**Background**

A toy brand wants a remote-controlled robot triceratops on wheels, for children of three and up. It will be sold boxed with the brand's existing handset and played with on living-room floors. A contract maker that moulds and assembles plastic toys will build it. The brand answers for complaints, so rough handling matters more than repair.

**Goals**

- It drives forward and backward at 0.15 m/s or more on a hard floor, and turns on the spot.
- A child can hold or force a wheel while the toy is running and break nothing.
- It has lights in the head and on the back, and makes sounds.
- Something besides the wheels moves when it swerves.
- The body is white with see-through blue accents. No screw shows on the face.

**Constraints**

- 60,000 a year.
- At most 400 mm long, 200 mm wide and 230 mm high, and 800 g with cells.
- Power comes from LR6 (AA) cells, up to 14.5 x 50.5 mm. They can be reached only with a tool, and the cover's fasteners stay with the cover.
- The handset sends infrared on a 38 kHz carrier. The toy stops within 1 s of the last command.
- It must pass EN 71-1 and EN IEC 62115. Every horn, frill spike and wheel holds a pull of 90 N. The snout takes 30 N downward and the lower jaw 30 N sideways.
- After a fall of 0.85 m onto a hard floor, the cells are still shut in.
- Use is indoors and dry, among dust and hair. Hair must not reach the gearing.
- The maker has no two-colour presses, and assembles by hand.

**Design reasoning**

**Two wheels that steer, two that slide**

Turning on the spot decides the drive. One motor with steered front wheels needs a pivot and a linkage in each front leg, and still turns in an arc. Two motors, one for each rear wheel, steer by speed alone, so I take those. The front wheels run free.

The free wheels must then slide sideways in a turn. I plan for 660 g, or 6.5 N, with half on each axle. The wheelbase is 124 mm and the track 137 mm. Rubber at a friction of 0.8 lets the rear pair turn the toy with 0.8 x 3.24 x 68.5 = 178 N mm. Rubber in front would resist with 0.8 x 3.24 x 124 = 321 N mm, and the toy would not turn. Hard polyethylene at about 0.25 resists with 100 N mm. So the rear tyres are soft TPE and the front ones slick HDPE, all 48 mm across.

Each rear wheel can use 0.8 x 1.62 N x 24 mm = 31 N mm before it slips. I rate the drive at 0.04 N m.

**A motor longer than the leg is thick**

A drive in the body would have to carry its motion some 80 mm down the leg, so motor and gears go into the rear legs. A size 130 motor has a 25 mm can and a 9 mm shaft. The thigh leaves 24.9 mm between its walls and the shin 21.2 mm, so the motor cannot lie across. It lies along the leg, leaning 23 degrees, and its 8-tooth pinion drives a 28-tooth crown gear. Three stages of 10 to 32 follow, 114.7 to 1 in all. At 9,400 rpm the wheel turns at 82 rpm, which is 0.21 m/s unloaded.

A child who grips the tyre with 20 N puts 0.48 N m on the axle. On the last gear, of 9.6 mm pitch radius, that is 50 N on a tooth 3 mm wide of module 0.6, or about 93 MPa with a form factor of 0.3. Acetal would break. The output gear therefore runs loose on the axle, and a spring presses its grooved face onto the ridges of a dog. The spring gives 7.6 N, and 9.1 N as the gear rides over the 0.7 mm ridges. With flanks of 50 degrees at a mean radius of 4.4 mm and a friction of 0.3, the clutch slips near 9.1 x 4.4 x tan 67° = 94 N mm, and the tooth then sees about 18 MPa. Friction will spread this over perhaps 0.06 to 0.10 N m. I estimate 0.12 N m at the wheel from a stalled motor on used cells, so the clutch should let go first.

Acetal and PA6 alternate along the train, so no gear runs against its own material. The dog sits on a hexagon headed into the steel axle, and a clip holds the spring, so neither relies on a press fit. Only the rim is pressed on the axle, on a knurl. A closed acetal case holds it all and serves as the axle's bearing.

**What a child pulls on**

A pull on a rear wheel goes from the axle's 6.8 mm collar into the case roof, from there to a ring in the outer leg shell, and up the leg to the hip. The hip is the hard spot. The wheel is 81 mm below the top edge of the thigh's inner face, and the two hip screws are only 15 mm below that edge. If that edge alone takes the push, the screws share 90 x 81 / 15 = 490 N, or 245 N each if they share it evenly. Under a 4.9 mm head with a 3 mm hole that is 21 MPa on the ABS. Each wheel hangs beyond both screws of its leg, in front or behind, so the nearer screw sees more, up to 42 MPa if it took all, about where ABS yields. Its share must be worked out before release; wider heads would ease it. I use 2.6 mm screws here, 2.2 mm in the shells, and gussets on the hip posts.

Spikes go in from inside the head, the middle one as its halves close. Two ears behind the wall, each 4 x 1.2 mm, would hold 90 N at 9 MPa in shear and about 50 MPa in bending, against polycarbonate's 60, even if the cement failed. Horns have a spigot and a flat seat, both cemented.

The face may show no screw, so the head halves are cemented, and the whole head plugs into the torso by a 17 mm square neck moulded with the back of the frill. Pushing the snout down with 30 N bends the neck with 30 x 78 = 2,340 N mm, about 4 MPa. A horn pulled with 90 N puts 78 N along the neck. One screw through its 3 mm tongue takes that at 78 / (3 x 2.2) = 12 MPa. The jaw hangs from two steel pins through a fin. Pushed sideways with 30 N, 33 mm ahead of the pins' middle, it twists the fin at 3 x 990 / (20.6 x 3.4²) = 12 MPa.

The tail is what moves. A driven tail needs a third motor and a linkage. Four loose segments on pegs need neither. The first three swing 5 degrees each way and the tip 8.

**Moulding**

At 60,000 a year every plastic piece is injection moulded. The shells are ABS, 2 mm thick, or 1.6 mm in the tail and the pod on the back. Most split along the toy's middle or the leg's middle, with 3 degrees of draft at the seam. Without two-colour presses each blue accent is a piece of its own. Polycarbonate suits these because it is clear and takes knocks.

**Cells, leads and closing up**

Two used cells at 1 V each fall below the 2.7 V that the motor driver needs. Four abreast need about 60 mm, and the hips leave 55 mm. Three fit, and give 4.5 V. They lie in the belly behind a door with two hooks and a captive M2.5 screw in a brass insert. Ribs 4.5 mm high between the cells stiffen the door, so that its hooks stay in when a fall throws the cells on it.

Two running motors take 0.4 A, the loudspeaker 0.3 A at its peaks and the lamps' boards 0.04 A: 0.74 A under a resettable fuse of 1.1 A. With both clutches slipping, at 0.4 A a motor, the peaks reach 1.14 A; whether the fuse then stays closed is to be tested. Each motor is limited to 0.6 A. Motor leads pass through the hollow hip spigots, the head's leads through the neck. None crosses a moving joint. Plugs for cells, loudspeaker and the rest come from three families, so a cell plug cannot enter a motor socket.

Gearboxes, legs, head, pod and tail are built first. The belly takes contacts, board and tail, then the left flank. All plugs go in from the open right side while the right flank and the head stand 80 mm off on slack leads. The right flank closes the body, the neck plugs in, and cells and door come last. Owners open only the door. A failed lamp in the head cannot be replaced, which I accept for a clean face.

**Against the brief**

- Size: met, at 358 x 176 x 205 mm against 400 x 200 x 230, over nose horn, wheel caps and top spike.
- Mass: met by estimate, at 660 g with cells against 800.
- Speed: 0.21 m/s unloaded against 0.15; to be tested under load.
- Turning on the spot: 178 N mm against 100 on paper; to be tested on real floors.
- Forced wheel: the clutch covers it; its spread is to be tested.
- Lights and sound: the 28 mm loudspeaker is drawn; two lamps in the head, two on the back and a voice chip must still be placed on the bare boards.
- Something that moves: the tail is free to sway; how lively it looks is to be tested.
- Colours and a face without screws: met.
- Presses: met, with one material to a moulding.
- Volume and hand assembly: moulding suits 60,000 a year; mould cavities and the labour for 56 screws a toy have to be worked out.
- Cells behind a tool, with a captive screw: met. The bay, 14.8 mm high and 56.3 mm long, takes cells of 14.5 x 50.5 mm and their springs.
- Handset and stop: a 38 kHz receiver is to sit behind the forehead dome, and the controller is to stop the wheels after 0.5 s; to be tested with the brand's handset.
- Pulls and pushes: stresses are moderate on paper, but for the hips' nearer screws and, should their cement fail, the spikes' ears. Hips, spikes, cemented horns, wheel press fits and the jaw are to be tested.
- Fall: to be tested.
- Hair: the gears are enclosed, but the axle has no seal, so this is to be tested.
- EN 71-1 and EN IEC 62115: to be tested as a whole.

The weak spot I watch most is the tail. With 8 degrees of swing at the root, the gap there would open to nearly 7 mm at the side, where a small finger can enter. Nothing drives it shut, but a hand can. So the rims of the tail's first three joints meet at 5 degrees, which keeps the widest gap to 2 x 24.2 x tan 5° = 4.2 mm, or 4.5 mm with the pegs' play. That is under the 5 mm rod of EN 71-1 and too narrow for a small finger, though the tail sways less. The last joint is slimmer and keeps its 8 degrees, with a gap of 2 x 13.6 x tan 8° = 3.8 mm.

design.py (build123d, millimetres) builds the pieces and their assembly, and ends with product, the parts list, where each made piece names the folder of its shop programs. Its other words: bodies: what moves as one, the first standing still; joins: how the copies of a body hold; joints: a tree, each at 0 in the pose drawn; stops: copies that meet at the end of a range; couples: gears, screws, belts and cables; rolls: how it runs on the floor; springs: their two ends; cables: drawn only; order: each copy with the way it comes from, and how far; show: about six seconds of the product at work; along: threaded on before the wire is fixed; yearly: how many are made in a year; spec: the ratings, loads, sizes and flows of such a product; turn: leaves its place by turning; drives: what moves each axis. Part 1 of 3:

FILE: design.py
"""Wheeled triceratops robot toy. x points to its left, y to its tail, z up; the origin is on the floor between the axles."""

import math
from bisect import bisect
from functools import cache
from itertools import accumulate
from types import SimpleNamespace as Sizes

from build123d import *


# ---- Mouldings
WALL = 2.0
SEAM_DRAFT = 3  # of the skin, where the mould parts
DRAFT = 0.7  # of bosses, ribs and bores
TAPER = math.tan(math.radians(DRAFT))
GROOVE, GROOVE_DEPTH = 0.6, 0.5  # panel lines
LIP, LIP_HEIGHT, LIP_PLAY = 0.95, 1.2, 0.1  # stepped seam
RIB = 1.3
PLAY = 0.15  # round a piece that another one traps
FAR = 70  # beyond the widest shell
PIN_D, PIN_LENGTH, PIN_POST, LEAD_IN = 2.0, 3.0, 4.2, 0.45  # locating pins, and the chamfer of pins and sockets

# ---- Screws: pan heads for plastics
SCREW = Sizes(d=2.2, length=6.5, head=4.2, head_height=1.8, pilot=1.65, clear=2.5, well=4.7, post=4.3, tube=7.0, floor=1.5)
HIP_SCREW = Sizes(d=2.6, length=8, head=4.9, head_height=2.15, pilot=1.95, clear=3.0, post=5.4)
NECK_SCREW = Sizes(**vars(SCREW) | {"length": 9.5})
DOOR_SCREW = Sizes(d=2.5, pitch=0.45, length=8, head=5.0, head_height=2.1, waist=1.9, thread=4.4, clear=2.8)  # captive M2.5 with an ISO 7045 head: a clip on its waist keeps it in the door
DOOR_INSERT = Sizes(hole=3.5, knurl=3.9, length=4, floor=1.4)  # heat-set, drawn at the root of its knurl; the screw draws it against the floor of its hole
DOOR_CLIP, AXLE_CLIP = Sizes(groove=DOOR_SCREW.waist, d=4.5, thick=0.5), Sizes(groove=2.3, d=6, thick=0.6)  # DIN 6799

# ---- Wheels: x is measured on the left side
AXLE_Z, FRONT_Y, REAR_Y = 24, -62, 62
TYRE_R, TYRE_SHOULDER_R, TYRE_X, TYRE_WIDTH = AXLE_Z, 21.8, 60, 17
RIM_R, TYRE_STRETCH = 19.2, 0.4
CAP_R, CAP_HEIGHT = 17.5, 11
AXLE_D, AXLE_BORE, BEARING_D = 3.5, 3.7, 6.4
AXLE_END_D, AXLE_FIT, AXLE_STEP, AXLE_KNURL = 3.0, 2.96, 21.5, (23, 31)  # the wheel's end is stepped down, so that its knurl passes every bearing
AXLE_TAIL, AXLE_COLLAR, AXLE_TIP, COLLAR_D, COLLAR, AXLE_HEX = -7.4, -4.8, 32, 6.8, 1.0, 4.5  # from the gearbox's middle; the hexagon drives

# ---- Legs: outlines are (y, z); a body swells from its outline at the seam to its crown
LEG_SEAM, LEG_INSIDE, HIP_X, FOOT_X, FOOT_R = 43, 30.4, 29.6, 59.4, 18.4
KNEE_R, KNEE_RING_HEIGHT, KNEE_CAP_R, KNEE_CAP_HEIGHT, KNEE_CAP_SEAT, KNEE_STEM = 13.8, 5.8, 9, 7.6, 4.0, 5.0
SPIGOT_D, SPIGOT_BORE, SPIGOT_LENGTH, BEARING_WAIST = 12, 8.4, 4, 48
FRONT_LEG = Sizes(
    axle=(FRONT_Y, AXLE_Z), knee=(-34, 61.5), knee_seat=51.7,
    shin=((-29, 66), (-41, 63), (-51, 56), (-63, 50), (-76.5, 38.5), (-82.5, 25), (-76.5, 10), (-62, 4), (-47, 10.5), (-35, 26), (-27, 42), (-23, 55)),
    shin_crown=((-33, 58), (-39, 56), (-46, 49), (-57, 42), (-68, 33), (-72, 25), (-69, 17), (-62, 13), (-53, 17), (-43, 29), (-35, 43), (-31, 53)),
    shin_full=2.8, shin_facets=(((53.5, 0, 0), (1, 0, 0)),),
    thigh=((-51, 84), (-49.5, 71), (-41, 62), (-25, 59.5), (-11, 65.5), (-3, 79), (-6, 94), (-17, 104), (-31, 106), (-45, 99)),
    thigh_crown=((-38, 84), (-39, 75), (-35, 70), (-28, 68), (-21, 73), (-16, 81), (-16, 89), (-20, 94), (-26, 95), (-34, 91)),
    thigh_x=55.5, thigh_full=2.7, thigh_facets=(((52, -43, 87), (0.93, -0.34, 0.1)), ((51.5, -13, 72), (0.78, 0.45, -0.44))),
    thigh_lines=(((-14, 101), (-18, 99), (-22, 84), (-33, 74)),),
    thigh_fields=(((-54, 91), (-44, 91.3), (-29, 95.3), (-31, 91.2), (-45, 87), (-54, 87)), ((-54, 82.8), (-47, 82.6), (-38, 85), (-39.5, 80.6), (-46.5, 78.4), (-54, 78.6))),
    shin_lines=(((-50, 50), (-42, 43)), ((-27, 48), (-36, 45.5), (-43, 39))),
    shin_fields=(((-85, 25.7), (-77, 26.7), (-77.5, 24), (-85, 23)),),
    inside_lines=(((-76.3, 27.2), (-73, 31), (-62, 37.5), (-42, 49)),),
    plates=(), slot=None,
    screws=((-57.5, 30.5), (-36, 46), (-12.5, 84), (-42, 80)),
    spigot=(-27, 95), hip_screws=((-40, 88), (-19.5, 87.4)),
)
REAR_LEG = Sizes(
    axle=(REAR_Y, AXLE_Z), knee=(43.5, 66), knee_seat=54.2,
    shin=((46, 74), (34.5, 62), (37, 45), (41, 25), (47, 10), (62, 4), (77, 10), (83, 25), (82, 45), (75, 59), (62, 71)),
    shin_crown=((48, 67), (41, 59), (43, 45), (47, 25), (52, 15), (62, 11), (72, 16), (76, 26), (75, 43), (69, 53), (58, 64)),
    shin_full=3.0, shin_facets=(),
    thigh=((53, 67), (61, 84), (57, 101), (44, 110), (29, 110), (15, 101), (8, 84), (11, 66), (23, 52), (38, 54)),
    thigh_crown=((42, 72), (46, 82), (43, 91), (38, 96), (32, 96), (25, 91), (22, 82), (21, 71), (26, 63), (34, 64)),
    thigh_x=58.5, thigh_full=2.5, thigh_facets=(((55, 18, 80), (0.79, -0.61, 0)), ((53.5, 20, 62), (0.74, -0.4, -0.54))),
    thigh_lines=(((10, 98.5), (19, 97.5), (39, 104)), ((7, 92.5), (18, 90.5)), ((50, 107), (45, 104), (38, 88), (40.5, 79))),
    shin_lines=(((78.5, 15.5), (83, 14.5)),), thigh_fields=(), shin_fields=(),
    inside_lines=(((60, 44), (72, 24), (72.5, 12), (82, 13.5)),),
    plates=((1.2, ((69, 72), (62, 64), (57, 52), (66, 44.5), (77, 36), (88, 35), (88, 44.6), (71.5, 45.2), (64.8, 50.1), (70, 59.6), (82, 64.2))), (1.7, ((82, 62.7), (71, 58.5), (66.5, 50.5), (72, 46.5), (88, 46)))),
    slot=((19.5, 90.3), (33.5, 95)),
    screws=((71, 47), (22, 68), (16.5, 81)),
    spigot=(32, 100), hip_screws=((16, 89), (52.5, 92.5)),
)
LENS_AT, LENS_ANGLE, LENS_DEPTH = (-68.5, 44.6), 130, 6.6  # on the front of the shin; angles in the side view run from +y toward +z
LENS = ((-3.5, -9.5), (3.5, -9.5), (8.8, -2), (8.3, 5), (4.5, 9.3), (-4.5, 9.3), (-8.3, 5), (-8.8, -2))
TAB_WIDTH, TAB, TAB_REACH = 6, 1.2, 2.6  # tabs of the lenses

# ---- Gearbox: x runs from the axle up the leg, z along the axle toward the wheel
GEARBOX_X, GEARBOX_LEAN = 41.5, 23
MODULE, LAST_MODULE, SHIFT, BACKLASH = 0.5, 0.6, 0.3, 0.05
MOTOR_TEETH, CROWN_TEETH, PINION_TEETH, WHEEL_TEETH = 8, 28, 10, 32
THIRD_X = LAST_MODULE * (PINION_TEETH + WHEEL_TEETH) / 2
SECOND_X = THIRD_X + MODULE * (PINION_TEETH + WHEEL_TEETH) / 2
CROWN_X = 2 * SECOND_X - THIRD_X
MOTOR_X, MOTOR_PINION_WIDTH = 46.5, 5.5  # the pinion is pressed on until it is flush with the shaft's end
CROWN_Z, SECOND_Z, THIRD_Z = (-4.0, -2.8, 1.0), (-1.1, 0.7, 3.5), (1.1, 3.1, 7.3)  # wheel's underside, wheel's top, pinion's end
CROWN_TIP, CROWN_RADII, CROWN_FLOAT, CROWN_PAD = -1.7, (6.8, 8.0), 0.15, (6.5, 7.9, 2.5)  # a pad backs the crown's rim under the pinion: its radii and half width
GATE_SINK, WHEEL_WEB, OUTPUT_WEB = 0.6, (2.4, 6.0), (4.2, 7.4)  # a wheel's gate stands in its sunk web, between these radii
OUTPUT_Z, DOG_R, DOG_HUB_R, DOG_TEETH, DOG_TOOTH, DOG_Z = (4.0, 7.0), 5.6, 4.0, 6, 0.7, (9.0, 10.6)
CLUTCH_ROOF = DOG_Z[1] + COLLAR + 0.3  # the drive axle's collar meets it when the wheel is pulled
SPRING_SEAT = AXLE_COLLAR + AXLE_CLIP.thick
GEAR_PIN_D, GEAR_PIN_LENGTH, GEAR_BORE, END_FLOAT = 2, 12, 2.15, 0.2  # ISO 2338
GEAR_PINS = ((CROWN_X, -5.9, CROWN_Z), (SECOND_X, -5.9, SECOND_Z), (THIRD_X, -2.2, THIRD_Z))
SPRING = Sizes(wire=0.6, outer=5.6, coils=5, free=11.8, fitted=OUTPUT_Z[0] - SPRING_SEAT)  # 7.6 N: the clutch lets go before the motor stalls
CASE_WALL, CASE_HALF, CASE_R, CASE_Z = 1.2, 10.1, 11.7, (-7.0, 8.8)
CASE_POST_Y, CASE_NOSE_D, CASE_EARS = 6.6, 6.5, ((-14.2, 0), (61, 14), (61, -14))
CASE_PINS = ((42.5, 6), (42.5, -6))  # where pins of the inner leg shell clock the case
MOTOR = Sizes(d=20.1, flats=15.1, body=25, cap=5, tabs=3, tab_x=6.6, shaft=2, shaft_length=9, boss=6.1, boss_height=1.6)  # size 130
MOTOR_RPM, WHEEL_TORQUE, CLUTCH_TORQUE = 9400, 0.04, 0.08  # at 4.5 V; N m
RATIO = CROWN_TEETH / MOTOR_TEETH * (WHEEL_TEETH / PINION_TEETH) ** 3

# ---- Head. Rows of a hull: y, lowest z, highest z, half width, z of the widest line, fullness above it and below it
HEAD = ((-155.5, 85, 93, 2.8, 89, 2, 2), (-154, 80.5, 96.5, 6.5, 88, 2.3, 2.3), (-151, 76, 99, 9.5, 86, 2.5, 2.5), (-146, 73.5, 102, 12.5, 85, 2.7, 2.8), (-138, 78, 109.5, 15.5, 88.5, 2.8, 3.2),
        (-125, 83.5, 122, 19, 93, 2.9, 3.6), (-112, 86, 136.5, 23, 98, 3.0, 4.2), (-100, 87, 148, 28, 102, 2.8, 4.6), (-90, 87.5, 156, 31.5, 108, 2.4, 4.6), (-83, 88, 163.5, 34.5, 114, 2.1, 4.5),
        (-77, 88.5, 177.5, 39, 121, 1.9, 4.0), (-70, 89, 189, 45.8, 129, 1.8, 3.4), (-61, 89, 191.8, 49.3, 133, 1.85, 3), (-47, 89, 192.5, 50, 135, 1.85, 3))
DISH = ((-88, 80), (-81, 92), (-74, 105), (-67.5, 119), (-64, 133), (-60.5, 155), (-57, 171), (-52, 193), (-49.5, 204))  # back of the frill on the centre line
DISH_CURVE = 0.004  # it comes back by this x the square of x
HEAD_PLATES = (
    (0.7, ((-97, 158.5), (-91.5, 152.6), (-86, 146.8), (-92, 140.5), (-94.5, 115), (-109.5, 108), (-112, 95), (-86, 99), (-84, 125), (-84, 147), (-88, 163))),  # brow, temple and cheek
    (1.4, ((-93, 161), (-88.4, 156.6), (-86.5, 154), (-84.6, 146), (-88, 135), (-89.5, 112), (-85.5, 105), (-83.5, 122), (-81, 142), (-81, 160), (-86, 169))),  # skull
    (1.3, ((-86, 189), (-72.2, 184.2), (-70.4, 180), (-70.8, 174.6), (-75.3, 169), (-77, 147.5), (-70.3, 140.5), (-71.5, 127), (-81.5, 118), (-83, 101), (-70, 96), (-44, 96), (-44, 200), (-86, 200))),  # rim of the frill
    (2.2, ((-112.5, 93), (-109, 88.5), (-78, 91), (-57, 122), (-65, 122.5), (-84, 106.5), (-98, 102.5))),  # cheek ridge
)
FRILL_TONGUE = Sizes(at=(-77, 177), angle=150, slope=38, half=((0, -4.6), (7.6, -4), (12.8, 10), (0, 11)))  # shields on the centre line: x and the way up
FRILL_BAND = Sizes(at=(-81, 168), angle=152, slope=38, half=((0, -7.5), (7.2, -7), (7.2, 7), (0, 7.5)))
BROW_SHIELD = Sizes(at=(-87, 160), angle=141, slope=12, half=((0, -2.2), (13.5, -1.9), (13, -0.6), (7.5, 2.8), (0, 3.5)))
NOSE_SHIELD = Sizes(at=(-155, 91.5), angle=162, slope=12, half=((0, -5), (5.6, -1), (5.2, 7.5), (0, 8.2)))
HEAD_LINES = (((-125, 105), (-130.5, 93.5), (-146, 84), (-150, 80), (-153, 76.5)), ((-114, 94.5), (-131, 87.5), (-144, 80.3), (-147.5, 76.5), (-150, 73)))
NOSTRIL = ((-151.8, 82.6), (-147.6, 83.6), (-149.4, 87))
HEAD_FIELDS = ((0.5, ((-73.3, 168.8), (-67.8, 171.5), (-67.8, 152), (-69.3, 143.8), (-74.5, 149.5))), (1.0, ((-83, 104.5), (-66, 119.5), (-77.5, 97), (-85.5, 96))))  # sunk to that height
CHEEK_AT, CHEEK_R, CHEEK_X = (-93.5, 97.5), 6.8, 34.3
NOSE_HORN = ((-148, 93.5, 5.6, 160), (-154.5, 95.5, 5.2, 152), (-159, 99.3, 3.5, 135), (-161.4, 103.2, 2.0, 118), (-162.1, 105.2, 0.9, 112))  # y, z, radius, heading
UPPER_TEETH = ((-139, 77.5), (-134, 79.9), (-129, 82.1), (-124, 83.9))
HEAD_PINS = ((-144, 91), (-117, 92), (-85, 151), (-72.3, 175))
VISOR = ((-150, 101.6), (-140, 101.6), (-133, 103.4), (-126.5, 106.8), (-110, 118.2), (-111, 120.4), (-123, 122), (-128, 123.6), (-150, 123.6))
VISOR_AT, VISOR_ANGLE, VISOR_DEPTH, VISOR_TAB, VISOR_BAND = (-135, 112.4), 135, 2.3, (12.4, 20.2), 10.5
DOME_AT, DOME_ANGLE, DOME_RADII, DOME_SINK = (-98, 149.6), 130, (10.5, 8.1), 3.6
HORN_X, HORN_SEAT, HORN_SEAT_WAY, HORN_ANGLE = 18, (-107, 136.4), (0.55, -0.71, 0.44), 150
HORN = ((-97, 130.6, 8.6, 150), (-107, 136.4, 8.3, 150), (-114.5, 140.6, 7.4, 155), (-122, 143.3, 5.6, 167), (-129, 144.2, 3.8, 180), (-134.5, 143.6, 2.3, 193), (-136.8, 143, 1.1, 197))
HORN_SPIGOT, HORN_SPIGOT_DEPTH, HORN_COLLAR = 14.2, 8, 21.4
SPIKES = ((0, -62.5, 192.5, 0), (26.3, -62, 180.7, 35), (44, -62, 159.6, 60), (49.7, -65.5, 133, 90))  # root and lean from upright
SPIKE_BASE = ((0, -6.8), (8.8, -3.2), (8.2, 3.2), (0, 5.2), (-8.2, 3.2), (-8.8, -3.2))
SPIKE_SKIN = {1: (0.15, 0.2, 0.325), 2: (-0.9, 0.17, 0.39)}  # the skin's height and slopes at a slanted spike
SPIKE_STEP, SPIKE_HEIGHT, SPIKE_ROOT, SPIKE_EAR = 2.0, 12, 7.6, 1.7
SPIKE_GUSSET = Sizes(x=7.6, reach=2.5, length=10)  # two on the frill's back stand under each spike's root
JAW_AT, JAW_ANGLE = (-108, 81.4), 100
JAW_FACES = (((0, -23.6, -6), (0, -0.19, -0.98)), ((0, 6, -11.6), (0, 0.27, -0.96)), ((0, -27, 0), (0, -0.87, -0.5)), ((0, 23, 0), (0, 0.99, -0.14)),
             ((9, -25, 0), (0.95, -0.22, -0.22)), ((16, 6, 0), (0.97, 0, -0.22)), ((7.2, -24, -4), (0.66, -0.23, -0.71)), ((14.4, 6, -6), (0.72, 0.18, -0.67)))
JAW_TEETH = (-24, -18.5, -13, -7.5, -2)
JAW_LINE, JAW_STEP = ((-6, -0.8), (2.5, -2), (5, -0.8), (9, -1.6), (10, -3), (20, -4.2)), 0.35  # a panel line, drawn as a step that leaves the mould
JAW_PINS, JAW_FIN = ((2, 11.5), (16, 11)), 3.4
FRILL_PINS, FIN = ((-72.5, 160), (-84.5, 99)), 2.0
FRILL_STOPS = ((44.3, 145.3), (41.5, 114))  # x and z of the ribs that the frill's back lies on
NECK = Sizes(z=113, half=8.5, tongue=3.0, end=-46, tip=-32.5, bulkhead=-49.5)  # a square tube that plugs into the torso
NECK_SCREW_AT = (-37, 110.5)
HEAD_BOARD_AT, HEAD_BOARD_ANGLE, HEAD_BOARD = (-104, 121), 135, (16, 56)

# ---- Torso
TORSO = ((-90, 93, 112, 9, 102, 2.2, 2.2), (-77, 84, 122, 19, 101, 2.3, 2.4), (-66, 77, 129, 26, 100, 2.3, 2.4), (-56, 71, 134, 32, 99, 2.3, 2.6), (-40, 65, 139.5, 38.5, 98, 2.4, 2.9), (-20, 61.5, 144, 43, 97, 2.5, 3.2),
         (5, 60, 145.5, 45.5, 96, 2.6, 3.4), (30, 58, 141, 45, 93, 2.6, 3.3), (55, 56.5, 130, 39.5, 89.5, 2.5, 2.9), (75, 55.5, 116, 31, 87, 2.2, 2.4), (94, 55, 100, 22, 85.5, 1.9, 2.1))
BELLY_Z, GATE_Y = 83, 2.5
TORSO_PLATES = ((1.6, ((-12, 152), (-8, 142), (-5, 131), (11, 119.5), (45, 119), (57, 128), (62, 138))), (1.0, ((-80, 142), (-80, 124), (-46, 130), (-34, 133.5), (-26.5, 141), (-24, 150))))
SHOULDER_SCOOP = ((-72, 113), (-44, 113.3), (-31.5, 116.5), (-23.5, 128), (-25.5, 137), (-33, 132), (-45.5, 128.7), (-72, 122))
RUMP_LINE_Y, WAIST_LINE_Y, RUMP_RING = 67.5, 2.5, ((56.5, 115.5), 2.4)  # both lines run on over the belly
TORSO_LINES = (((80.5, 116), (72, 106), (72, 98), (68, 94.5), (RUMP_LINE_Y, 82)), ((62, 129), (56, 120.5), (52, 116.3), (4, 116.3)), ((-49.5, 111), (-56, 92.5), (-49, 91.5)),
               ((-2, 105), (-0.5, 98.3), (WAIST_LINE_Y, 96.3), (WAIST_LINE_Y, 82)))
GRILLE_AT, GRILLE_RING, GRILLE_ARCS = (-13, 108.5), ((-7.5, 115), 10.3), ((6.3, ((74, 92), (46, 62), (10, 28))), (9.4, ((68, 92), (38, 58), (6, 27))), (12.5, ((66, 91), (33, 59), (3, 26))))
SPEAKER_AT, SPEAKER_X, CLAMP_EAR, CLAMP_ANGLE, CLAMP = (-7, 117), 27, 18.8, 10, 1.5
SPEAKER = Sizes(d=28, height=5, rim=2, gasket=0.6, tray=2.6, floor=22, cup=13.5, sheet=0.5)
TORSO_SCREWS = (((-20.5, 137), 8), ((77.5, 101.5), 6))  # place, and x at which the bosses meet
TORSO_WELLS = (*TORSO_SCREWS, (NECK_SCREW_AT, NECK.half - NECK.tongue - 0.1))
BELLY_SCREWS, LUG = ((18.5, -46.5), (15.5, 62.5)), (4.4, 6.2)
CRADLE_HALF, CRADLE_HEIGHT = 3.6, 2.5  # each lug slides into a cradle on the belly
BAY_Y, BAY_HALF, BAY_WALL, FLOOR_Z, DOOR = (-3, 53.3), 23.3, 1.6, 58.5, 1.6
CELL = Sizes(d=14.3, length=50.3, nub=5.1, nub_height=1.2, pitch=15.3)  # IEC LR6, size AA
CELL_Z = FLOOR_Z + DOOR + CELL.d / 2 + 0.1
BAY_TOP = CELL_Z + CELL.d / 2 + 0.4
DOOR_TABS, DOOR_TAB, DOOR_SLIDE, DOOR_PLAY, DOOR_SWING, DOOR_SCREW_Y = (-CELL.pitch / 2, CELL.pitch / 2), 5.5, 2.4, 0.45, 6, 60.5  # the hooks pass under the contacts
DOOR_RIB = Sizes(thick=1.1, height=4.5, radius=0.4, start=0.6, rise=5, fall=1.7, end=0.2)  # one behind each hook, between the cells: its ramps from the bay's end walls
CONTACT = Sizes(sheet=0.3, half=4.3, low=-4.6, bridge=-2.6, high=7.3, dimple=2, rise=0.8, tag=3.2, leg=4.5, hole=1.5, radius=0.3, angle=60, stand=0.1, guard=1.7)  # rigid plates: the coil springs press
T_SLOT = Sizes(mouth=3.5, depth=0.65, rib=5.6, lip=1.3)  # a plate's edges lie behind the lips of two ribs: half widths, and depths from the wall
CELL_SPRING = Sizes(wire=0.45, outer=4.6, coils=4, free=7.4, fitted=BAY_Y[1] - BAY_Y[0] - CELL.length - CONTACT.rise - 2 * (CONTACT.stand + CONTACT.sheet))
SWITCH = Sizes(length=12.7, width=6.9, height=8, lever=7, lever_size=(4, 3), travel=4, pitch=4.7, hole=1.6)
SWITCH_Y = -32.5
BOARD, BOARD_Z, BOARD_Y, BOARD_HALF, BOARD_SCREWS = 1.6, 75, (-41, -7), 23, ((-19, -24), (19, -24))
XH = Sizes(name="XH", amps=3, pitch=2.5, ends=2.45, depth=5.75, height=7, plug=9.8, pin=0.64, hole=1.0, row=0.55)  # three JST families, so that no plug fits a socket of another kind of load
PH = Sizes(name="PH", amps=2, pitch=2, ends=1.95, depth=4.5, height=6, plug=8, pin=0.5, hole=0.75, row=0.55)
ZH = Sizes(name="ZH", amps=1, pitch=1.5, ends=1.5, depth=3.5, height=4.5, plug=5.6, pin=0.5, hole=0.73, row=0.45)
SOCKETS = {"right motor": (PH, 2, -17, -12), "cells": (XH, 2, -8, -11.3), "speaker": (ZH, 2, 8, -12), "left motor": (PH, 2, 17, -12), "head": (PH, 4, -10.5, -36.5), "pod": (PH, 3, 10.5, -36.5)}  # family, poles, x, y
BOARD_EAR, WIRE_HOLE, LEAD_D, RELIEF_HOLE = (4.5, 3.2), 1.0, 1.1, ((0, -1.5), 3.4)  # the head's leads loop through a hole in its board, which takes their pull
LEAD_SLOT, HIP_CLEAT, NECK_CLEAT = 1.0, (20, 18, 101), (1.5, -36, 120)  # slotted ribs that pinch the leads: x, y, z of each mouth

# ---- Pod
POD = ((10, 140, 166, 15, 152, 2.4, 4), (17, 139, 167.3, 16.5, 150, 2.4, 4), (30, 136, 163.5, 15.5, 146, 2.3, 4), (45, 133, 156, 12.7, 141, 2.2, 3.5), (58, 131, 146.5, 9.3, 136.5, 2.2, 2.8),
       (69, 127, 137.5, 6.3, 131.5, 2.1, 2.4), (74.5, 125.7, 132.5, 4.4, 129, 2, 2.2), (77, 126.3, 129.5, 2, 127.9, 2, 2))
POD_WALL, POD_BARREL, POD_BARREL_R, POD_HALF, POD_RIM_R = 1.6, (8.5, 157), 9.6, 20, 1.3
POD_FOOT, POD_FOOT_HALF, POD_PEGS = ((-2, 156), (-11, 147.8), (-11, 133), (9.5, 133), (9.5, 156)), 12.5, ((-6, 138), (4, 138))
POD_OPENING = ((9.8, 120), (9.8, 148.2), (16, 149.2), (20, 152), (55, 135.5), (57.5, 131.5), (57.5, 120))
POD_CHEVRON, POD_CHEVRON_STEP = ((32, 158), (27, 155.2), (29.3, 151)), (6.5, -3.1)
POD_SLOTS = (((44, 146.6), (59.5, 137.2)), ((67.3, 132.6), (72, 130)))
POD_SCREW = (63.3, 135.2)
POD_CORE = (((56, 138.2), 7, 5), ((73, 129.8), 2.8, 1.7))
INSERT_AT, INSERT_ANGLE, INSERT_DEPTH, INSERT_WALL = (34, 141), 69, 8, 1.2
INSERT_FACES = (((0, -19.5, 0), (0.02, -1, 0.02)), ((0, 20.5, 0), (0.02, 1, 0.03)), ((10.4, 0, 0), (0.985, 0.17, 0.03)), ((9.4, 0, 9.2), (0.78, 0.15, 0.61)), ((0, 0, 14), (0, 0.13, 0.99)))
POD_BOARD, POD_BOARD_DEPTH = (14, 27), 12

# ---- Tail
TAIL = ((73, 57.5, 104, 24.5, 77, 2.2, 1.8), (88, 56, 100, 23.5, 77, 2.2, 1.8), (103, 56, 95, 21.5, 76, 2.1, 1.8), (126, 59, 89, 18, 75.5, 2.1, 1.8), (148, 65, 88.5, 14, 78, 2.1, 1.8), (166, 75, 93.5, 11, 85, 2.1, 1.8),
        (180, 86.5, 101.5, 9, 95, 2.1, 1.9), (189, 97, 108.5, 7.6, 103, 2.2, 2), (193, 103, 111, 5.8, 107, 2.2, 2.2), (194.6, 106.8, 110.6, 2.6, 108.7, 2, 2))
TAIL_WALL, TAIL_GAP, TONGUE, PEG_D, PEG_LENGTH = 1.6, 0.5, 4.2, 4.6, 2.6
TAIL_JOINTS = (  # the gap is a chevron with its apex at (y, z), too narrow for a finger at full swing; the tongue spans low to high about an upright axis at pivot
    Sizes(y=79.5, z=BELLY_Z, up=0.42, down=-0.03, half=24.2, swing=5, pivot=73.5, low=68, high=91),
    Sizes(y=102, z=76, up=0.3, down=0.3, half=21.6, swing=5, pivot=97, low=70, high=82),
    Sizes(y=126, z=75.5, up=0.25, down=0.3, half=18, swing=5, pivot=121, low=69, high=81),
    Sizes(y=151, z=79, up=0.12, down=0.4, half=13.6, swing=8, pivot=146, low=73.5, high=80.5),
)
TAIL_SCREWS = (((91.5, 90), (88.5, 65.5)), (), ((135, 75.5),), ((175, 89.8),))
TIP_CORE = (((178.5, 93), 6.8, 3.6), ((191.5, 106), 3.9, 1.4))
TAIL_PINS = (((86.5, 77),), ((111.5, 84.5), (112.5, 65.5), (109.5, 75)), ((134, 83.5),), ((160, 81),))
TAIL_FIELDS = (  # sunk, in an upper and a lower row
    ((84, 81.8), (85, 85), (95.5, 83.3), (97, 80)), ((107.5, 77.6), (109, 80.6), (119, 79.8), (120.5, 77)), ((131, 78.6), (132, 80.8), (143.5, 82), (145.5, 79.5)),
    ((156.5, 82.3), (157, 85.2), (167.5, 89.8), (170, 88)), ((176.5, 93.3), (176.5, 95.5), (183, 100.3), (185, 99.3)),
    ((84, 75.2), (95.3, 73), (94, 69.5), (85, 71.6)), ((107.5, 72), (117.5, 71.3), (119.3, 68.4), (108.5, 68.4)), ((134, 72.2), (143.5, 73.6), (144.6, 70.8), (135.5, 69.2)),
    ((158.8, 77.5), (165.5, 80.5), (166, 78.2), (160, 75.2)), ((169, 82.8), (174.4, 86.3), (175, 84.4), (170, 81)),
)
TAIL_CREST = [Sizes(at=at, angle=angle, slope=25, half=((0, -5), (0.8 * half, -4.6), (half, 1.5), (0, 6))) for at, angle, half in (((93.5, 98.3), 72, 6), ((115, 91.5), 75, 5.5), ((138.5, 88), 90, 4.5), ((176, 99), 122, 3.5))]


# ---------------------------------------------------------------- Shapes that many pieces share

def rod(start, way, length, d, d_end=None):
    """A round post or hole; d_end tapers it."""
    plane = Plane(start, z_dir=way)
    return Solid.make_cylinder(d / 2, length, plane) if d_end is None else Solid.make_cone(d / 2, d_end / 2, length, plane)


def drafted(start, way, length, d):
    """A post or cored hole of size d at start, which widens by its draft."""
    return rod(start, way, length, d, d + 2 * length * TAPER)


def boss(at, small_x, large_x, d):
    """The same across the toy, at (y, z)."""
    return drafted((small_x, *at), (large_x - small_x, 0, 0), abs(large_x - small_x), d)


def block(x0, x1, y0, y1, z0, z1):
    return Solid.make_box(abs(x1 - x0), abs(y1 - y0), abs(z1 - z0), Plane((min(x0, x1), min(y0, y1), min(z0, z1))))


def faceted(*rings):
    """A solid with flat faces through rings of corners."""
    rings = [[Vector(p) for p in ring] for ring in rings]
    sides = [(a[k - 1], a[k], b[k], b[k - 1]) for a, b in zip(rings, rings[1:]) for k in range(len(a))]
    return Solid(Shell([Face(Wire.make_polygon(corners)) for corners in (rings[0], rings[-1], *sides)]))


def grown(points, out):
    """A polygon with each side moved outward."""
    points = [complex(*p) for p in points]
    turn = math.copysign(1, sum((a.conjugate() * b).imag for a, b in zip(points, points[1:] + points[:1])))
    ways = [(b - a) / abs(b - a) * -1j * turn for a, b in zip(points[-1:] + points, points + points[:1])]
    moved = [p + out * (a + b) / (1 + (a.conjugate() * b).real) for p, a, b in zip(points, ways, ways[1:])]
    return [(p.real, p.imag) for p in moved]


def prism(points, x0=-1, x1=FAR, draft=0.0):
    """A (y, z) polygon drawn across the toy; it widens toward x1 by the draft."""
    wider = grown(points, abs(x1 - x0) * math.tan(math.radians(draft)))
    return faceted([(x0, *p) for p in points], [(x1, *p) for p in wider])


def tower(points, z0, z1, draft=0.0):
    """An (x, y) polygon drawn along z; it widens toward z1 by the draft."""
    wider = grown(points, abs(z1 - z0) * math.tan(math.radians(draft)))
    return faceted([(*p, z0) for p in points], [(*p, z1) for p in wider])


def oblong(a0, a1, b0, b1):
    return [(a0, b0), (a1, b0), (a1, b1), (a0, b1)]


def stroke(points, width=GROOVE):
    """The polygon round a line of that width."""
    points = [complex(*p) for p in points]
    ways = [(b - a) / abs(b - a) * 1j for a, b in zip(points, points[1:])]
    sides = [width / 2 * (a + b) / (1 + (a.conjugate() * b).real) for a, b in zip(ways[:1] + ways, ways + ways[-1:])]
    return [(p.real, p.imag) for p in [p + s for p, s in zip(points, sides)] + [p - s for p, s in zip(points, sides)][::-1]]


def polar(centre, r, angle):
    return centre[0] + r * math.cos(math.radians(angle)), centre[1] + r * math.sin(math.radians(angle))


def frame(at, angle, x=0):
    """The place of a piece on the centre line: x stays x, and z looks the way of angle."""
    return Plane((x, *at), x_dir=(1, 0, 0), z_dir=(0, *polar((0, 0), 1, angle))).location


def slanted(at, angle, points):
    """(y, z) of points given as (y, z) of that frame."""
    return [polar(polar(at, along, angle - 90), out, angle) for along, out in points]


def shield(sizes, depth=5):
    """What bounds a raised plate on the centre line, whose sides slope."""
    outline = [*sizes.half, *((-x, y) for x, y in sizes.half[-2:0:-1])]
    return frame(sizes.at, sizes.angle) * tower(grown(outline, depth * math.tan(math.radians(sizes.slope))), -depth, 3, -sizes.slope)


def convex(faces, out, low, high=40):
    """A body between flat faces (point, way out) and their mirror images, grown by out, from z = low up."""
    body = block(-50, 50, -50, 50, low, high)
    for point, way in faces:
        for side in {1, -1 if way[0] else 1}:
            body = body.split(Plane((side * point[0], *point[1:]), z_dir=(side * way[0], *way[1:])).offset(out), Keep.BOTTOM)
    return body


def turned(points):
    """An (r, z) polygon turned about z."""
    return Solid.revolve(Face(Wire.make_polygon([(r, 0, z) for r, z in points])), 360, Axis.Z)


def bent_cone(rows, x=0, out=0.0):
    """A horn through circles (y, z, radius, heading)."""
    return Solid.make_loft([Wire.make_circle(r + out, Plane(frame((y, z), heading, x))) for y, z, r, heading in rows])


def slender_core(rows, angle):
    """The left half of a cone through ellipses (place, half width, half height), which hollows a tip."""
    return Solid.make_loft([Wire.make_ellipse(a, b, Plane(frame(at, angle))) for at, a, b in rows]).split(Plane.YZ)


def one(shapes):
    return Compound(list(shapes)) if isinstance(shapes, list) else shapes


def joined(bodies):
    return one(bodies[0].fuse(*bodies[1:])) if len(bodies) > 1 else bodies[0]


def less(body, cutters):
    return one(body.cut(*cutters)) if cutters else body


def common(body, other):
    return Compound(one(body.intersect(other)).solids())


def both_sides(half):
    return joined([half, half.mirror(Plane.YZ)])


# ---------------------------------------------------------------- Sculpted bodies

def faired(rows, count):
    """Rows at even steps along smooth curves through the given ones."""
    steps = [math.hypot(b[0] - a[0], max(abs(v - u) for u, v in zip(a[1:4], b[1:4]))) for a, b in zip(rows, rows[1:])]
    rates = [[(v - u) / h for u, v in zip(a, b)] for a, b, h in zip(rows, rows[1:], steps)]
    slopes = [rates[0], *([(p * k + q * h) / (h + k) for p, q in zip(a, b)] for a, b, h, k in zip(rates, rates[1:], steps, steps[1:])), rates[-1]]
    run, out = [0, *accumulate(steps)], []
    for i in range(count):
        s = run[-1] * i / (count - 1)
        k = min(bisect(run, s), len(steps)) - 1
        t, h = (s - run[k]) / steps[k], steps[k]
        out.append([(1 + 2 * t) * (1 - t) ** 2 * a + t * (1 - t) ** 2 * h * p + t * t * (3 - 2 * t) * b + t * t * (t - 1) * h * q for a, b, p, q in zip(rows[k], rows[k + 1], slopes[k], slopes[k + 1])])
    return out


def spaced(points, count):
    """Points at even steps along a finely drawn curve."""
    run = [0, *accumulate((b - a).length for a, b in zip(points, points[1:]))]
    spots = [(bisect(run, s := run[-1] * k / (count - 1)) - 1, s) for k in range(1, count - 1)]
    return [points[0], *(points[i] + (points[i + 1] - points[i]) * ((s - run[i]) / (run[i + 1] - run[i])) for i, s in spots), points[-1]]


def evenly(points, closed=False):
    """A smooth curve through evenly spaced points."""
    steps = len(points) - (not closed)
    return Edge.make_spline(points, periodic=closed, parameters=[k / steps for k in range(steps + 1)])


def section(y, low, high, half, widest, above, below):
    """Half a cross-section, from the top seam round to the bottom one. Fullness 2 is an ellipse, 5 nearly square."""
    lean, fine = math.tan(math.radians(SEAM_DRAFT)), []
    for k in range(121):
        t = math.pi * k / 120
        reach, power = (high - widest, 2 / above) if k <= 60 else (widest - low, 2 / below)
        x = half * math.sin(t) ** power if 0 < k < 120 else 0
        fine.append(Vector(x, y, widest + math.copysign((reach - lean * x) * abs(math.cos(t)) ** power, math.cos(t))))
    return spaced(fine, 23)


def normals(grid, closed=False):
    last, wide = len(grid) - 1, len(grid[0])
    near = (lambda j: ((j + 1) % wide, j - 1)) if closed else (lambda j: (min(j + 1, wide - 1), max(j - 1, 0)))
    return [[(row[near(j)[0]] - row[near(j)[1]]).cross(grid[min(i + 1, last)][j] - grid[max(i - 1, 0)][j]).normalized() for j in range(wide)] for i, row in enumerate(grid)]


@cache
def sections(rows):
    grid = [section(*row) for row in faired(rows, 24)]
    return grid, normals(grid)


@cache
def hull(rows, out=0.0, count=24):
    """The left half of a smooth body through rows, grown by out all over; a lower count leaves off its slender end."""
    grid = []
    for k, points, ways in zip(range(count), *sections(rows)):
        row = [p + n * out for p, n in zip(points, ways)]
        level = sum(p.Y for p in row) / len(row)
        grid.append([Vector(p.X * (0 < j < len(row) - 1), p.Y if 0 < k < count - 1 else level, p.Z) for j, p in enumerate(row)])
    skin = Shell.make_loft([Wire([evenly(row)]) for row in grid]).face()
    edges = skin.edges().sort_by(lambda e: e.position_at(0.5).X)
    ends = [Edge.make_line(row[0], row[-1]) for row in (grid[0], grid[-1])]
    caps = [Face(Wire([arch, end])) for arch, end in zip(edges[2:].sort_by(Axis.Y), ends)]
    return Solid(Shell([skin, Face(Wire([*edges[:2], *ends])), *caps]))


@cache
def contours(outline, crown, rise, full):
    curves = [Edge.make_spline([Vector(0, *p) for p in line], periodic=True) for line in (outline, crown)]
    rings = [[curve.position_at(k / 28) for k in range(28)] for curve in curves]
    inset = sum((a - b).length for a, b in zip(*rings)) / 28
    lean = math.tan(math.radians(SEAM_DRAFT)) * abs(rise) / inset
    arc = [(math.sin(t) ** (2 / full), 1 - math.cos(t) ** (2 / full)) for t in (k * math.pi / 120 for k in range(60))] + [(1, 1)]
    edge = spaced([Vector(rise * (u + 0.06 * v) / 1.06, inset * (v + lean * u) / (1 + lean)) for u, v in arc], 8)
    grid = [[a + (b - a) * (p.Y / inset) + Vector(p.X, 0, 0) for a, b in zip(*rings)] for p in edge]
    return grid, normals(grid, True)


@cache
def pillow(outline, crown, face, full, out=0.0, facets=()):
    """A body that swells from its outline on the leg's seam to a flat crown at x = face, grown by out; facets are planes that slice it."""
    side, grid = math.copysign(1, face - LEG_SEAM), []
    for k, (points, ways) in enumerate(zip(*contours(outline, crown, face - LEG_SEAM, full))):
        row = [p + n * out * side for p, n in zip(points, ways)]
        grid.append([Vector({0: LEG_SEAM, 7: face + side * out}.get(k, LEG_SEAM + p.X), p.Y, p.Z) for p in row])
    body = Solid.make_loft([Wire([evenly(row, True)]) for row in grid])
    for point, way in facets:
        body = body.split(Plane(point, z_dir=way).offset(out), Keep.BOTTOM)
    return body


def armoured(body, plates=(), lines=(), sunk=(), x0=-1, x1=FAR):
    """The skin body(0) with panel lines, sunk fields and raised plates (height, outline or shield), all drawn from x0 toward x1."""
    skin = body(0.0)
    if cutters := [prism(field, x0, x1, DRAFT) for field in (*map(stroke, lines), *sunk)]:
        skin = joined([less(skin, cutters), body(-GROOVE_DEPTH)])
    for height, outline in plates:
        skin = joined([skin, *common(body(height), prism(outline, x0, x1, -DRAFT) if isinstance(outline, tuple) else outline).solids()])
    return skin


def seam_face(bodies, x):
    """The section of bodies where they lie on the seam."""
    faces = [f for body in bodies for f in body.faces().filter_by(Plane.YZ) if abs(f.center().X - x) < 1e-4]
    return joined(faces).faces().sort_by(SortBy.AREA)[-1]


def seam_ring(bodies, outer, inner, x, height):
    """A band along the seam between two depths under the skin, which bodies(out) gives."""
    ring = one(seam_face(bodies(outer), x).cut(seam_face(bodies(inner), x)))
    return [Solid.extrude(face, (height, 0, 0)) for face in ring.faces()]


def lip(bodies, x, way):
    return seam_ring(bodies, LIP - WALL, -WALL, x, way * LIP_HEIGHT)


def rebate(bodies, x, way):
    return seam_ring(bodies, LIP + LIP_PLAY - WALL, -WALL - 0.3, x, way * (LIP_HEIGHT + LIP_PLAY))


def screw_post(at, meet, far, depth=7):
    """The boss that a screw bites in, and its pilot hole."""
    way = math.copysign(1, far - meet)
    return boss(at, meet, far, SCREW.post), boss(at, meet + way * depth, meet, SCREW.pilot - 2 * TAPER * (depth - 5))


def screw_well(at, meet, far):
    """The tube that a screw's head sinks into, and its holes."""
    way = math.copysign(1, far - meet)
    return boss(at, meet, far, SCREW.tube), boss(at, meet + way * SCREW.floor, far, SCREW.well), rod((meet, *at), (way, 0, 0), 2 * SCREW.floor, SCREW.clear)


def pin_post(at, x=0):
    return boss(at, x, FAR, PIN_POST)


def pointed_pin(at, tip, root):
    """A drafted pin across the toy, with a lead-in."""
    r, length = (PIN_D - 0.1) / 2, abs(root - tip)
    return Plane((tip, *at), z_dir=(root - tip, 0, 0)).location * turned([(0, 0), (r - LEAD_IN, 0), (r, 2 * LEAD_IN), (r + length * TAPER, length), (0, length)])


def flared_hole(at, mouth, floor, d, draft=TAPER):
    """A blind hole across the toy, of size d at its floor, with a countersunk mouth."""
    depth = floor - mouth
    r = d / 2 + (depth - LEAD_IN) * draft
    return Plane((mouth, *at), z_dir=(1, 0, 0)).location * turned([(0, -0.5), (r + LEAD_IN, -0.5), (r + LEAD_IN, 0), (r, LEAD_IN), (d / 2, depth), (0, depth)])


def pin(at, reach=0):
    """A locating pin, which stands out over the seam."""
    return pointed_pin(at, -PIN_LENGTH - reach, 2)


def pin_socket(at, x=0):
    return flared_hole(at, x, x + PIN_LENGTH + 1.5, PIN_D + 0.05)


def cleat(mouth, low, high, depth):
    """A rib across the toy, with a slot that pinches leads."""
    x, y, z = mouth
    slot = prism(oblong(y - 3, y + 3, z - LEAD_SLOT / 2, z + LEAD_SLOT / 2), x + depth, x - 1, DRAFT)
    flare = prism(oblong(y - 3, y + 3, z - LEAD_SLOT / 2, z + LEAD_SLOT / 2), x + 1, x - 0.1, 30)
    return less(prism(oblong(y - RIB / 2, y + RIB / 2, z - low, z + high), x, FAR, DRAFT), [slot, flare])


def tab(root, top, way, out=0.0, back=0.8):
    """A lens's tab, which reaches on behind the wall beside its window; in the lens's frame."""
    return block(-TAB_WIDTH / 2 - out, TAB_WIDTH / 2 + out, way * (root - back), way * (root + TAB_REACH + out), top - TAB - out, top + out)


def tab_seat(root, top, way, x1=FAR):
    """The rib behind the wall, in whose notch such a tab lies."""
    return prism(oblong(way * (root + 0.7), way * (root + TAB_REACH + 1.2), top - TAB - 1.3, 1), 0, x1, DRAFT)


def board_outline(width, length):
    """A light board: its shoulders lie between two ribs, its ears in their notches."""
    x, y, (ear, reach) = width / 2, length / 2, BOARD_EAR
    half = [(ear, -y - reach), (ear, -y), (x, -y), (x, y), (ear, y), (ear, y + reach)]
    return half + [(-a, b) for a, b in half[::-1]]


def board_ribs(length, low, high):
    """Those ribs and notches, in the board's frame."""
    inner = length / 2 + 0.3
    ribs = [prism(oblong(way * inner, way * (inner + RIB), low, high), 0, FAR, DRAFT) for way in (-1, 1)]
    notch = prism(oblong(-inner - 4, inner + 4, -0.05, BOARD + 0.05), BOARD_EAR[0] + PLAY, -1, DRAFT)
    flare = prism(oblong(-inner - 4, inner + 4, -0.05, BOARD + 0.05), 1.2, -0.1, 30)
    return [less(rib, [notch, flare]) for rib in ribs]


def opposite(left):
    """The right-hand piece that matches one drawn on the left."""
    with BuildPart() as right:
        add(left.mirror(Plane.YZ))
    return right.part


# ---------------------------------------------------------------- Legs

def leg_way(outer):
    return 1 if outer else -1


def shin(leg, outer, out):
    return pillow(leg.shin, leg.shin_crown, LEG_SEAM + leg_way(outer) * (LEG_SEAM - LEG_INSIDE), leg.shin_full, out, leg.shin_facets if outer else ())


def thigh(leg, outer, out):
    if outer:
        return pillow(leg.thigh, leg.thigh_crown, leg.thigh_x, leg.thigh_full, out, leg.thigh_facets)
    return pillow(leg.thigh, tuple(grown(leg.thigh, -4.5)), HIP_X, 3.5, out)


def barrels(leg, outer, out):
    """The drums at the knee and behind the wheel."""
    def drum(at, x, r):
        length = abs(x - LEG_SEAM) + out
        return rod((LEG_SEAM, *at), (leg_way(outer), 0, 0), length, 2 * (r + out), 2 * (r + out - 2 * TAPER * length))
    if outer:
        return [drum(leg.knee, leg.knee_seat + 0.3, KNEE_R - 0.3), drum(leg.axle, FOOT_X, FOOT_R)]
    return [drum(leg.knee, LEG_INSIDE + 0.8, KNEE_R - 0.3) if leg is FRONT_LEG else drum(polar(leg.axle, 39, 90 + GEARBOX_LEAN), LEG_INSIDE - 0.4, 13)]


def leg_bodies(leg, outer, out):
    return [shin(leg, outer, out), thigh(leg, outer, out), *barrels(leg, outer, out)]


def leg_body(leg, outer, out, bodies=None):
    """Half a leg, grown by out, with the flat seat of its knee ring."""
    body = joined(bodies or leg_bodies(leg, outer, out))
    return less(body, [boss(leg.knee, leg.knee_seat + out, FAR, 2 * (KNEE_R + 0.2 - out))]) if outer else body


LENS_PLACE = frame(LENS_AT, LENS_ANGLE, LEG_SEAM)
LENS_TABS = [(abs(LENS[k][1]), TAB - LENS_DEPTH, way) for k, way in ((0, -1), (4, 1))]


def lens_window(out=PLAY):
    return LENS_PLACE * tower(grown(LENS, out - 0.1), 6, -LENS_DEPTH - 0.2, 1)


def lens_holders(outer):
    """Ribs and notches that trap the shin lens, and its window."""
    return [LENS_PLACE * tab_seat(*place, leg_way(outer) * 20) for place in LENS_TABS], [lens_window(), *(LENS_PLACE * tab(*place, PLAY) for place in LENS_TABS)]


def on_gearbox(up, aside):
    """(y, z) of a point of the gearbox."""
    return polar(polar(REAR_LEG.axle, up, 90 + GEARBOX_LEAN), aside, GEARBOX_LEAN)


def gearbox_screw():
    """(y, z) of the screw that holds the gearbox to the inner shell."""
    return on_gearbox(0, CASE_POST_Y)


def gearbox_seats():
    """Two pins on shoulders locate the gearbox, and a pad backs the axle's end while the wheel is pressed on."""
    floor, places = GEARBOX_X + CASE_Z[0], [on_gearbox(*at) for at in CASE_PINS]
    pins = [pointed_pin(at, floor + PIN_LENGTH - 0.4, floor - 0.5) for at in places]
    return [*pins, *(boss(at, floor, LEG_INSIDE, PIN_POST) for at in places), boss(REAR_LEG.axle, GEARBOX_X + AXLE_TAIL - 0.1, LEG_INSIDE, AXLE_D - 0.2)]


def thigh_ribs(leg):
    """They stiffen the top of the outer shell, which leans on the torso when the wheel is pulled outward."""
    y, z = leg.spigot
    return [prism(oblong(y + step - RIB / 2, y + step + RIB / 2, z, z + 20), LEG_SEAM + LIP_HEIGHT + 0.3, FAR, DRAFT) for step in (-3, 3, 9)]


def hip_webs(leg):
    """Gussets that hang the posts of the hip screws on the inner shell's wall."""
    rows = ((HIP_X, 0, 1.5), (LEG_SEAM - 0.8, 2.6, 1.3))
    return [faceted(*([(x, *p) for p in oblong(*sorted((y + way * start, y + way * 20)), z - half, z + half)] for x, start, half in rows)) for (y, z), way in zip(leg.hip_screws, (-1, 1))]


def knee_rib():
    """It runs beside the gearbox, and bridges the notch between the rear thigh and shin."""
    rows = ((LEG_INSIDE - 1, oblong(28, 57.6, 11.7, 14.1)), (LEG_SEAM - 0.1, oblong(40, 57.4, 11.9, 13.9)))
    return faceted(*([(x, *on_gearbox(*p)) for p in outline] for x, outline in rows))


def outer_leg_shell(leg):
    front = leg is FRONT_LEG
    posts, pilots = zip(*(screw_post(at, LEG_SEAM, FAR) for at in leg.screws))
    thrust_x = GEARBOX_X + CLUTCH_ROOF + CASE_WALL + PLAY  # a ring backs the gear case when the wheel is pulled
    ribs, cuts = lens_holders(True) if front else ([boss(leg.axle, thrust_x, FAR, CASE_NOSE_D + 3.4)], [prism(stroke(leg.slot, 1.5), LEG_SEAM + 5, FAR, DRAFT)])
    collar_x = GEARBOX_X + AXLE_COLLAR + COLLAR + 0.3
    bearing = [boss(leg.axle, collar_x, FOOT_X - 1, BEARING_D)] if front else []
    skin = [armoured(lambda out: shin(leg, True, out), leg.plates, leg.shin_lines, leg.shin_fields, LEG_SEAM - 10), armoured(lambda out: thigh(leg, True, out), (), leg.thigh_lines, leg.thigh_fields, LEG_SEAM - 10), *barrels(leg, True, 0.0)]
    with BuildPart() as shell:
        add(leg_body(leg, True, 0.0, skin))
        add(rebate(lambda out: leg_bodies(leg, True, out), LEG_SEAM, 1), mode=Mode.SUBTRACT)
        add(less(leg_body(leg, True, -WALL), [*posts, *ribs, *thigh_ribs(leg)]), mode=Mode.SUBTRACT)
        if front:
            add(bearing)
            add([boss(leg.axle, BEARING_WAIST, end, AXLE_BORE) for end in (collar_x - 1, FAR)], mode=Mode.SUBTRACT)
        else:
            add([boss(leg.axle, thrust_x - 0.5, FAR, CASE_NOSE_D + 0.2), rod((thrust_x - 0.1, *leg.axle), (1, 0, 0), 0.7, CASE_NOSE_D + 1.3, CASE_NOSE_D - 0.1)], mode=Mode.SUBTRACT)
        add([*pilots, *cuts, rod((leg.knee_seat + 1, *leg.knee), (-1, 0, 0), WALL + 1.5, SCREW.clear)], mode=Mode.SUBTRACT)
    return shell.part


def inner_leg_shell(leg):
    front = leg is FRONT_LEG
    wells = [screw_well(at, LEG_SEAM, LEG_INSIDE - 5) for at in leg.screws]
    if not front:
        wells.append(screw_well(gearbox_screw(), GEARBOX_X + CASE_Z[0], LEG_INSIDE - 5))
    ribs, cuts = lens_holders(False) if front else ([knee_rib(), *gearbox_seats()], [])
    posts = [boss(at, HIP_X + 7.5, HIP_X, HIP_SCREW.post) for at in leg.hip_screws] + hip_webs(leg)
    if front:
        posts.append(boss(leg.axle, GEARBOX_X + AXLE_COLLAR - 0.2, LEG_INSIDE, BEARING_D))
        cuts.append(boss(leg.axle, GEARBOX_X + AXLE_TAIL - 0.4, LEG_SEAM, AXLE_BORE))
    stubs, inward = [(*field[:2], *field[-2:]) for field in leg.thigh_fields], dict(x0=LEG_SEAM + 10, x1=0)
    skin = [armoured(lambda out: shin(leg, False, out), leg.plates, leg.inside_lines, leg.shin_fields, **inward), armoured(lambda out: thigh(leg, False, out), (), (), stubs, **inward), *barrels(leg, False, 0.0)]
    with BuildPart() as shell:
        add(leg_body(leg, False, 0.0, skin))
        add(boss(leg.spigot, HIP_X - SPIGOT_LENGTH, HIP_X + 1, SPIGOT_D - 0.1))
        add(less(leg_body(leg, False, -WALL), [*(well[0] for well in wells), *posts, *ribs]), mode=Mode.SUBTRACT)
        add(lip(lambda out: leg_bodies(leg, False, out), LEG_SEAM, 1))
        add([*(hole for well in wells for hole in well[1:]), *cuts], mode=Mode.SUBTRACT)
        add([boss(leg.spigot, HIP_X - SPIGOT_LENGTH, HIP_X + 4, SPIGOT_BORE), *(boss(at, HIP_X + 8, HIP_X - 1, HIP_SCREW.pilot - 0.1) for at in leg.hip_screws)], mode=Mode.SUBTRACT)
    return shell.part


@cache
def make_front_left_outer_shell():
    return outer_leg_shell(FRONT_LEG)


@cache
def make_front_left_inner_shell():
    return inner_leg_shell(FRONT_LEG)


@cache
def make_rear_left_outer_shell():
    return outer_leg_shell(REAR_LEG)

@cache
def make_rear_left_inner_shell():
    return inner_leg_shell(REAR_LEG)


def make_front_right_outer_shell():
    return opposite(make_front_left_outer_shell())


def make_front_right_inner_shell():
    return opposite(make_front_left_inner_shell())


def make_rear_right_outer_shell():
    return opposite(make_rear_left_outer_shell())


def make_rear_right_inner_shell():
    return opposite(make_rear_left_inner_shell())


def make_shin_lens():
    def face(out):
        return LENS_PLACE.inverse() * joined([half := shin(FRONT_LEG, False, out), half.mirror(Plane.YZ.offset(LEG_SEAM))])
    with BuildPart() as lens:
        add(common(face(0.6), tower(grown(LENS, -0.1), 6, -LENS_DEPTH, 1)))
        add([tab(*place) for place in LENS_TABS])
        add(common(face(-1.0), tower(grown(LENS, -1.4), 6, -LENS_DEPTH - 1, 1)), mode=Mode.SUBTRACT)
    return lens.part


def make_knee_ring():
    seat, wall = KNEE_CAP_SEAT, 1.3
    with BuildPart() as ring:
        with BuildSketch(Plane.XZ):
            with BuildLine():
                Polyline((KNEE_CAP_R + 0.2, KNEE_RING_HEIGHT), (KNEE_CAP_R + 0.1, seat), (KNEE_STEM / 2 + 0.1, seat), (KNEE_STEM / 2 + 0.15, seat - wall), (KNEE_CAP_R + 1.4, seat - wall), (KNEE_CAP_R + 1.6, seat + 0.3))
                ThreePointArc((KNEE_CAP_R + 1.6, seat + 0.3), (KNEE_R - wall - 0.65, 3.5), (KNEE_R - wall - 0.1, 2))
                Polyline((KNEE_R - wall - 0.1, 2), (KNEE_R - wall, 0), (KNEE_R, 0), (KNEE_R - 0.1, 2))
                ThreePointArc((KNEE_R - 0.1, 2), (KNEE_R - 1.25, 4.7), (KNEE_CAP_R + 1, KNEE_RING_HEIGHT))
                Line((KNEE_CAP_R + 1, KNEE_RING_HEIGHT), (KNEE_CAP_R + 0.2, KNEE_RING_HEIGHT))
            make_face()
        revolve(axis=Axis.Z)
    return ring.part


def make_knee_cap():
    seat, top = KNEE_CAP_SEAT, KNEE_CAP_HEIGHT
    with BuildPart() as cap:
        add(turned([(0, 0.05), (KNEE_STEM / 2 - 0.1, 0.05), (KNEE_STEM / 2, top - 1.8), (KNEE_CAP_R - 1.4, top - 1.8), (KNEE_CAP_R - 1.3, seat), (KNEE_CAP_R, seat), (KNEE_CAP_R - 0.1, top - 0.6), (KNEE_CAP_R - 0.7, top), (0, top)]))
        with BuildSketch(Plane.XY.offset(top)):  # four sunk arcs and two rings
            Circle(7.4)
            Circle(5.8, mode=Mode.SUBTRACT)
            Rectangle(20, 2.6, rotation=45, mode=Mode.SUBTRACT)
            Rectangle(20, 2.6, rotation=-45, mode=Mode.SUBTRACT)
            for r in (4.3, 2.0):
                Circle(r)
                Circle(r - 0.7, mode=Mode.SUBTRACT)
        extrude(amount=-GROOVE_DEPTH, mode=Mode.SUBTRACT)
        add(drafted((0, 0, 5.3), (0, 0, -1), 6, SCREW.pilot - 0.05), mode=Mode.SUBTRACT)
    return cap.part


# ---------------------------------------------------------------- Wheels: z runs outward from the tyre's inner side

TYRE_LIP = 2.4
RIM_TOP = TYRE_WIDTH - TYRE_LIP
HUB_END = TYRE_WIDTH + CAP_HEIGHT - 5.5


def tyre(bore):
    lip_r = CAP_R - 1.5
    with BuildPart() as ring:
        with BuildSketch(Plane.XZ):
            with BuildLine():
                Polyline((TYRE_SHOULDER_R, TYRE_WIDTH), (lip_r, TYRE_WIDTH), (lip_r + 0.05, RIM_TOP), (bore - 0.2, RIM_TOP), (bore, 0), (TYRE_SHOULDER_R, 0))
                ThreePointArc((TYRE_SHOULDER_R, 0), (TYRE_R, TYRE_WIDTH / 2), (TYRE_SHOULDER_R, TYRE_WIDTH))
            make_face()
        revolve(axis=Axis.Z)
        fillet([e for e in ring.edges().filter_by(GeomType.CIRCLE) if abs(e.radius - TYRE_SHOULDER_R) < 0.01], 1.5)
    return ring.part


def make_rear_tyre():
    """Soft, and stretched over its rim."""
    return tyre(RIM_R - TYRE_STRETCH)


def make_front_tyre():
    """Hard and slick, so that it slides sideways in a turn. It sits on ribs, and the wheel's cap holds its lip."""
    bore, seat = RIM_R + 1.1, RIM_R + 0.12
    rib = tower(oblong(seat, bore + 0.4, -0.7, 0.7), 0.6, RIM_TOP + 0.1, DRAFT)
    with BuildPart() as front:
        add(tyre(bore))
        add([Rot(Z=15 + 30 * k) * rib for k in range(12)])
    return front.part


def make_rim():
    wall, hub, grip = 1.5, 3.3, 8.5
    bore = GEARBOX_X + AXLE_TIP - TYRE_X
    with BuildPart() as rim:
        add(turned([(0, 0), (hub, 0), (hub + 0.2, RIM_TOP - wall), (RIM_R - wall - 0.2, RIM_TOP - wall), (RIM_R - wall, 0.2), (RIM_R, 0.2), (RIM_R - 0.2, RIM_TOP - 0.6), (RIM_R - 0.8, RIM_TOP),
                    (2.5, RIM_TOP), (2.35, HUB_END), (0, HUB_END)]))
        spoke = tower(oblong(hub - 0.5, RIM_R - wall + 0.3, -0.45, 0.45), 4, RIM_TOP - 1, DRAFT)
        add([Rot(Z=60 * k) * spoke for k in range(6)])
        add(turned([(0, -1), (AXLE_FIT / 2 + 0.5, -1), (AXLE_FIT / 2 + 0.4, bore - grip - 0.4), (AXLE_FIT / 2, bore - grip), (AXLE_FIT / 2, bore), (0, bore)]), mode=Mode.SUBTRACT)
        add(drafted((0, 0, HUB_END - 7), (0, 0, 1), 8, SCREW.pilot - 0.05), mode=Mode.SUBTRACT)
    return rim.part


def make_wheel_cap():
    wall, meet, well = 1.6, HUB_END - TYRE_WIDTH, SCREW.well / 2
    ball = (CAP_R ** 2 + CAP_HEIGHT ** 2) / (2 * CAP_HEIGHT)
    def dome(r, inset=0.0):
        return r, CAP_HEIGHT - ball + math.sqrt((ball - inset) ** 2 - r * r)
    skirt = math.sqrt((ball - wall) ** 2 - (ball - CAP_HEIGHT) ** 2)
    with BuildPart() as cap:
        with BuildSketch(Plane.XZ):
            with BuildLine():
                ThreePointArc((CAP_R, 0), dome(10), dome(well + 0.1))
                Polyline(dome(well + 0.1), (well, meet + SCREW.floor), (SCREW.clear / 2, meet + SCREW.floor), (SCREW.clear / 2, meet), (2.45, meet), (2.6, meet - 1), (3.7, meet - 1), dome(3.8, wall))
                ThreePointArc(dome(3.8, wall), dome(10, wall), (skirt, 0))
                Line((skirt, 0), (CAP_R, 0))
            make_face()
        revolve(axis=Axis.Z)
    return cap.part


HEX_Z, CLIP_GROOVE = OUTPUT_Z[1] + 0.2, (AXLE_COLLAR, SPRING_SEAT + 0.05)


def axle_profile(under):
    """An axle whose collar stands on z = under."""
    r, end, rim, top = AXLE_D / 2, AXLE_END_D / 2, COLLAR_D / 2, under + COLLAR
    collar = [(r, under), (rim - 0.2, under), (rim, under + 0.2), (rim, top - 0.2), (rim - 0.2, top), (r, top)]
    return [(0, AXLE_TAIL), (r - 0.3, AXLE_TAIL), (r, AXLE_TAIL + 0.3), *collar, (r, AXLE_STEP), (end, AXLE_STEP + 0.7), (end, AXLE_TIP - 0.4), (end - 0.4, AXLE_TIP), (0, AXLE_TIP)]


def make_axle():
    """Of a front wheel: plain in its bearings, and knurled in the rim only."""
    with BuildPart() as axle:
        with BuildSketch(Plane.XZ):
            Polygon(*axle_profile(AXLE_COLLAR), align=None)
        revolve(axis=Axis.Z)
    return axle.part
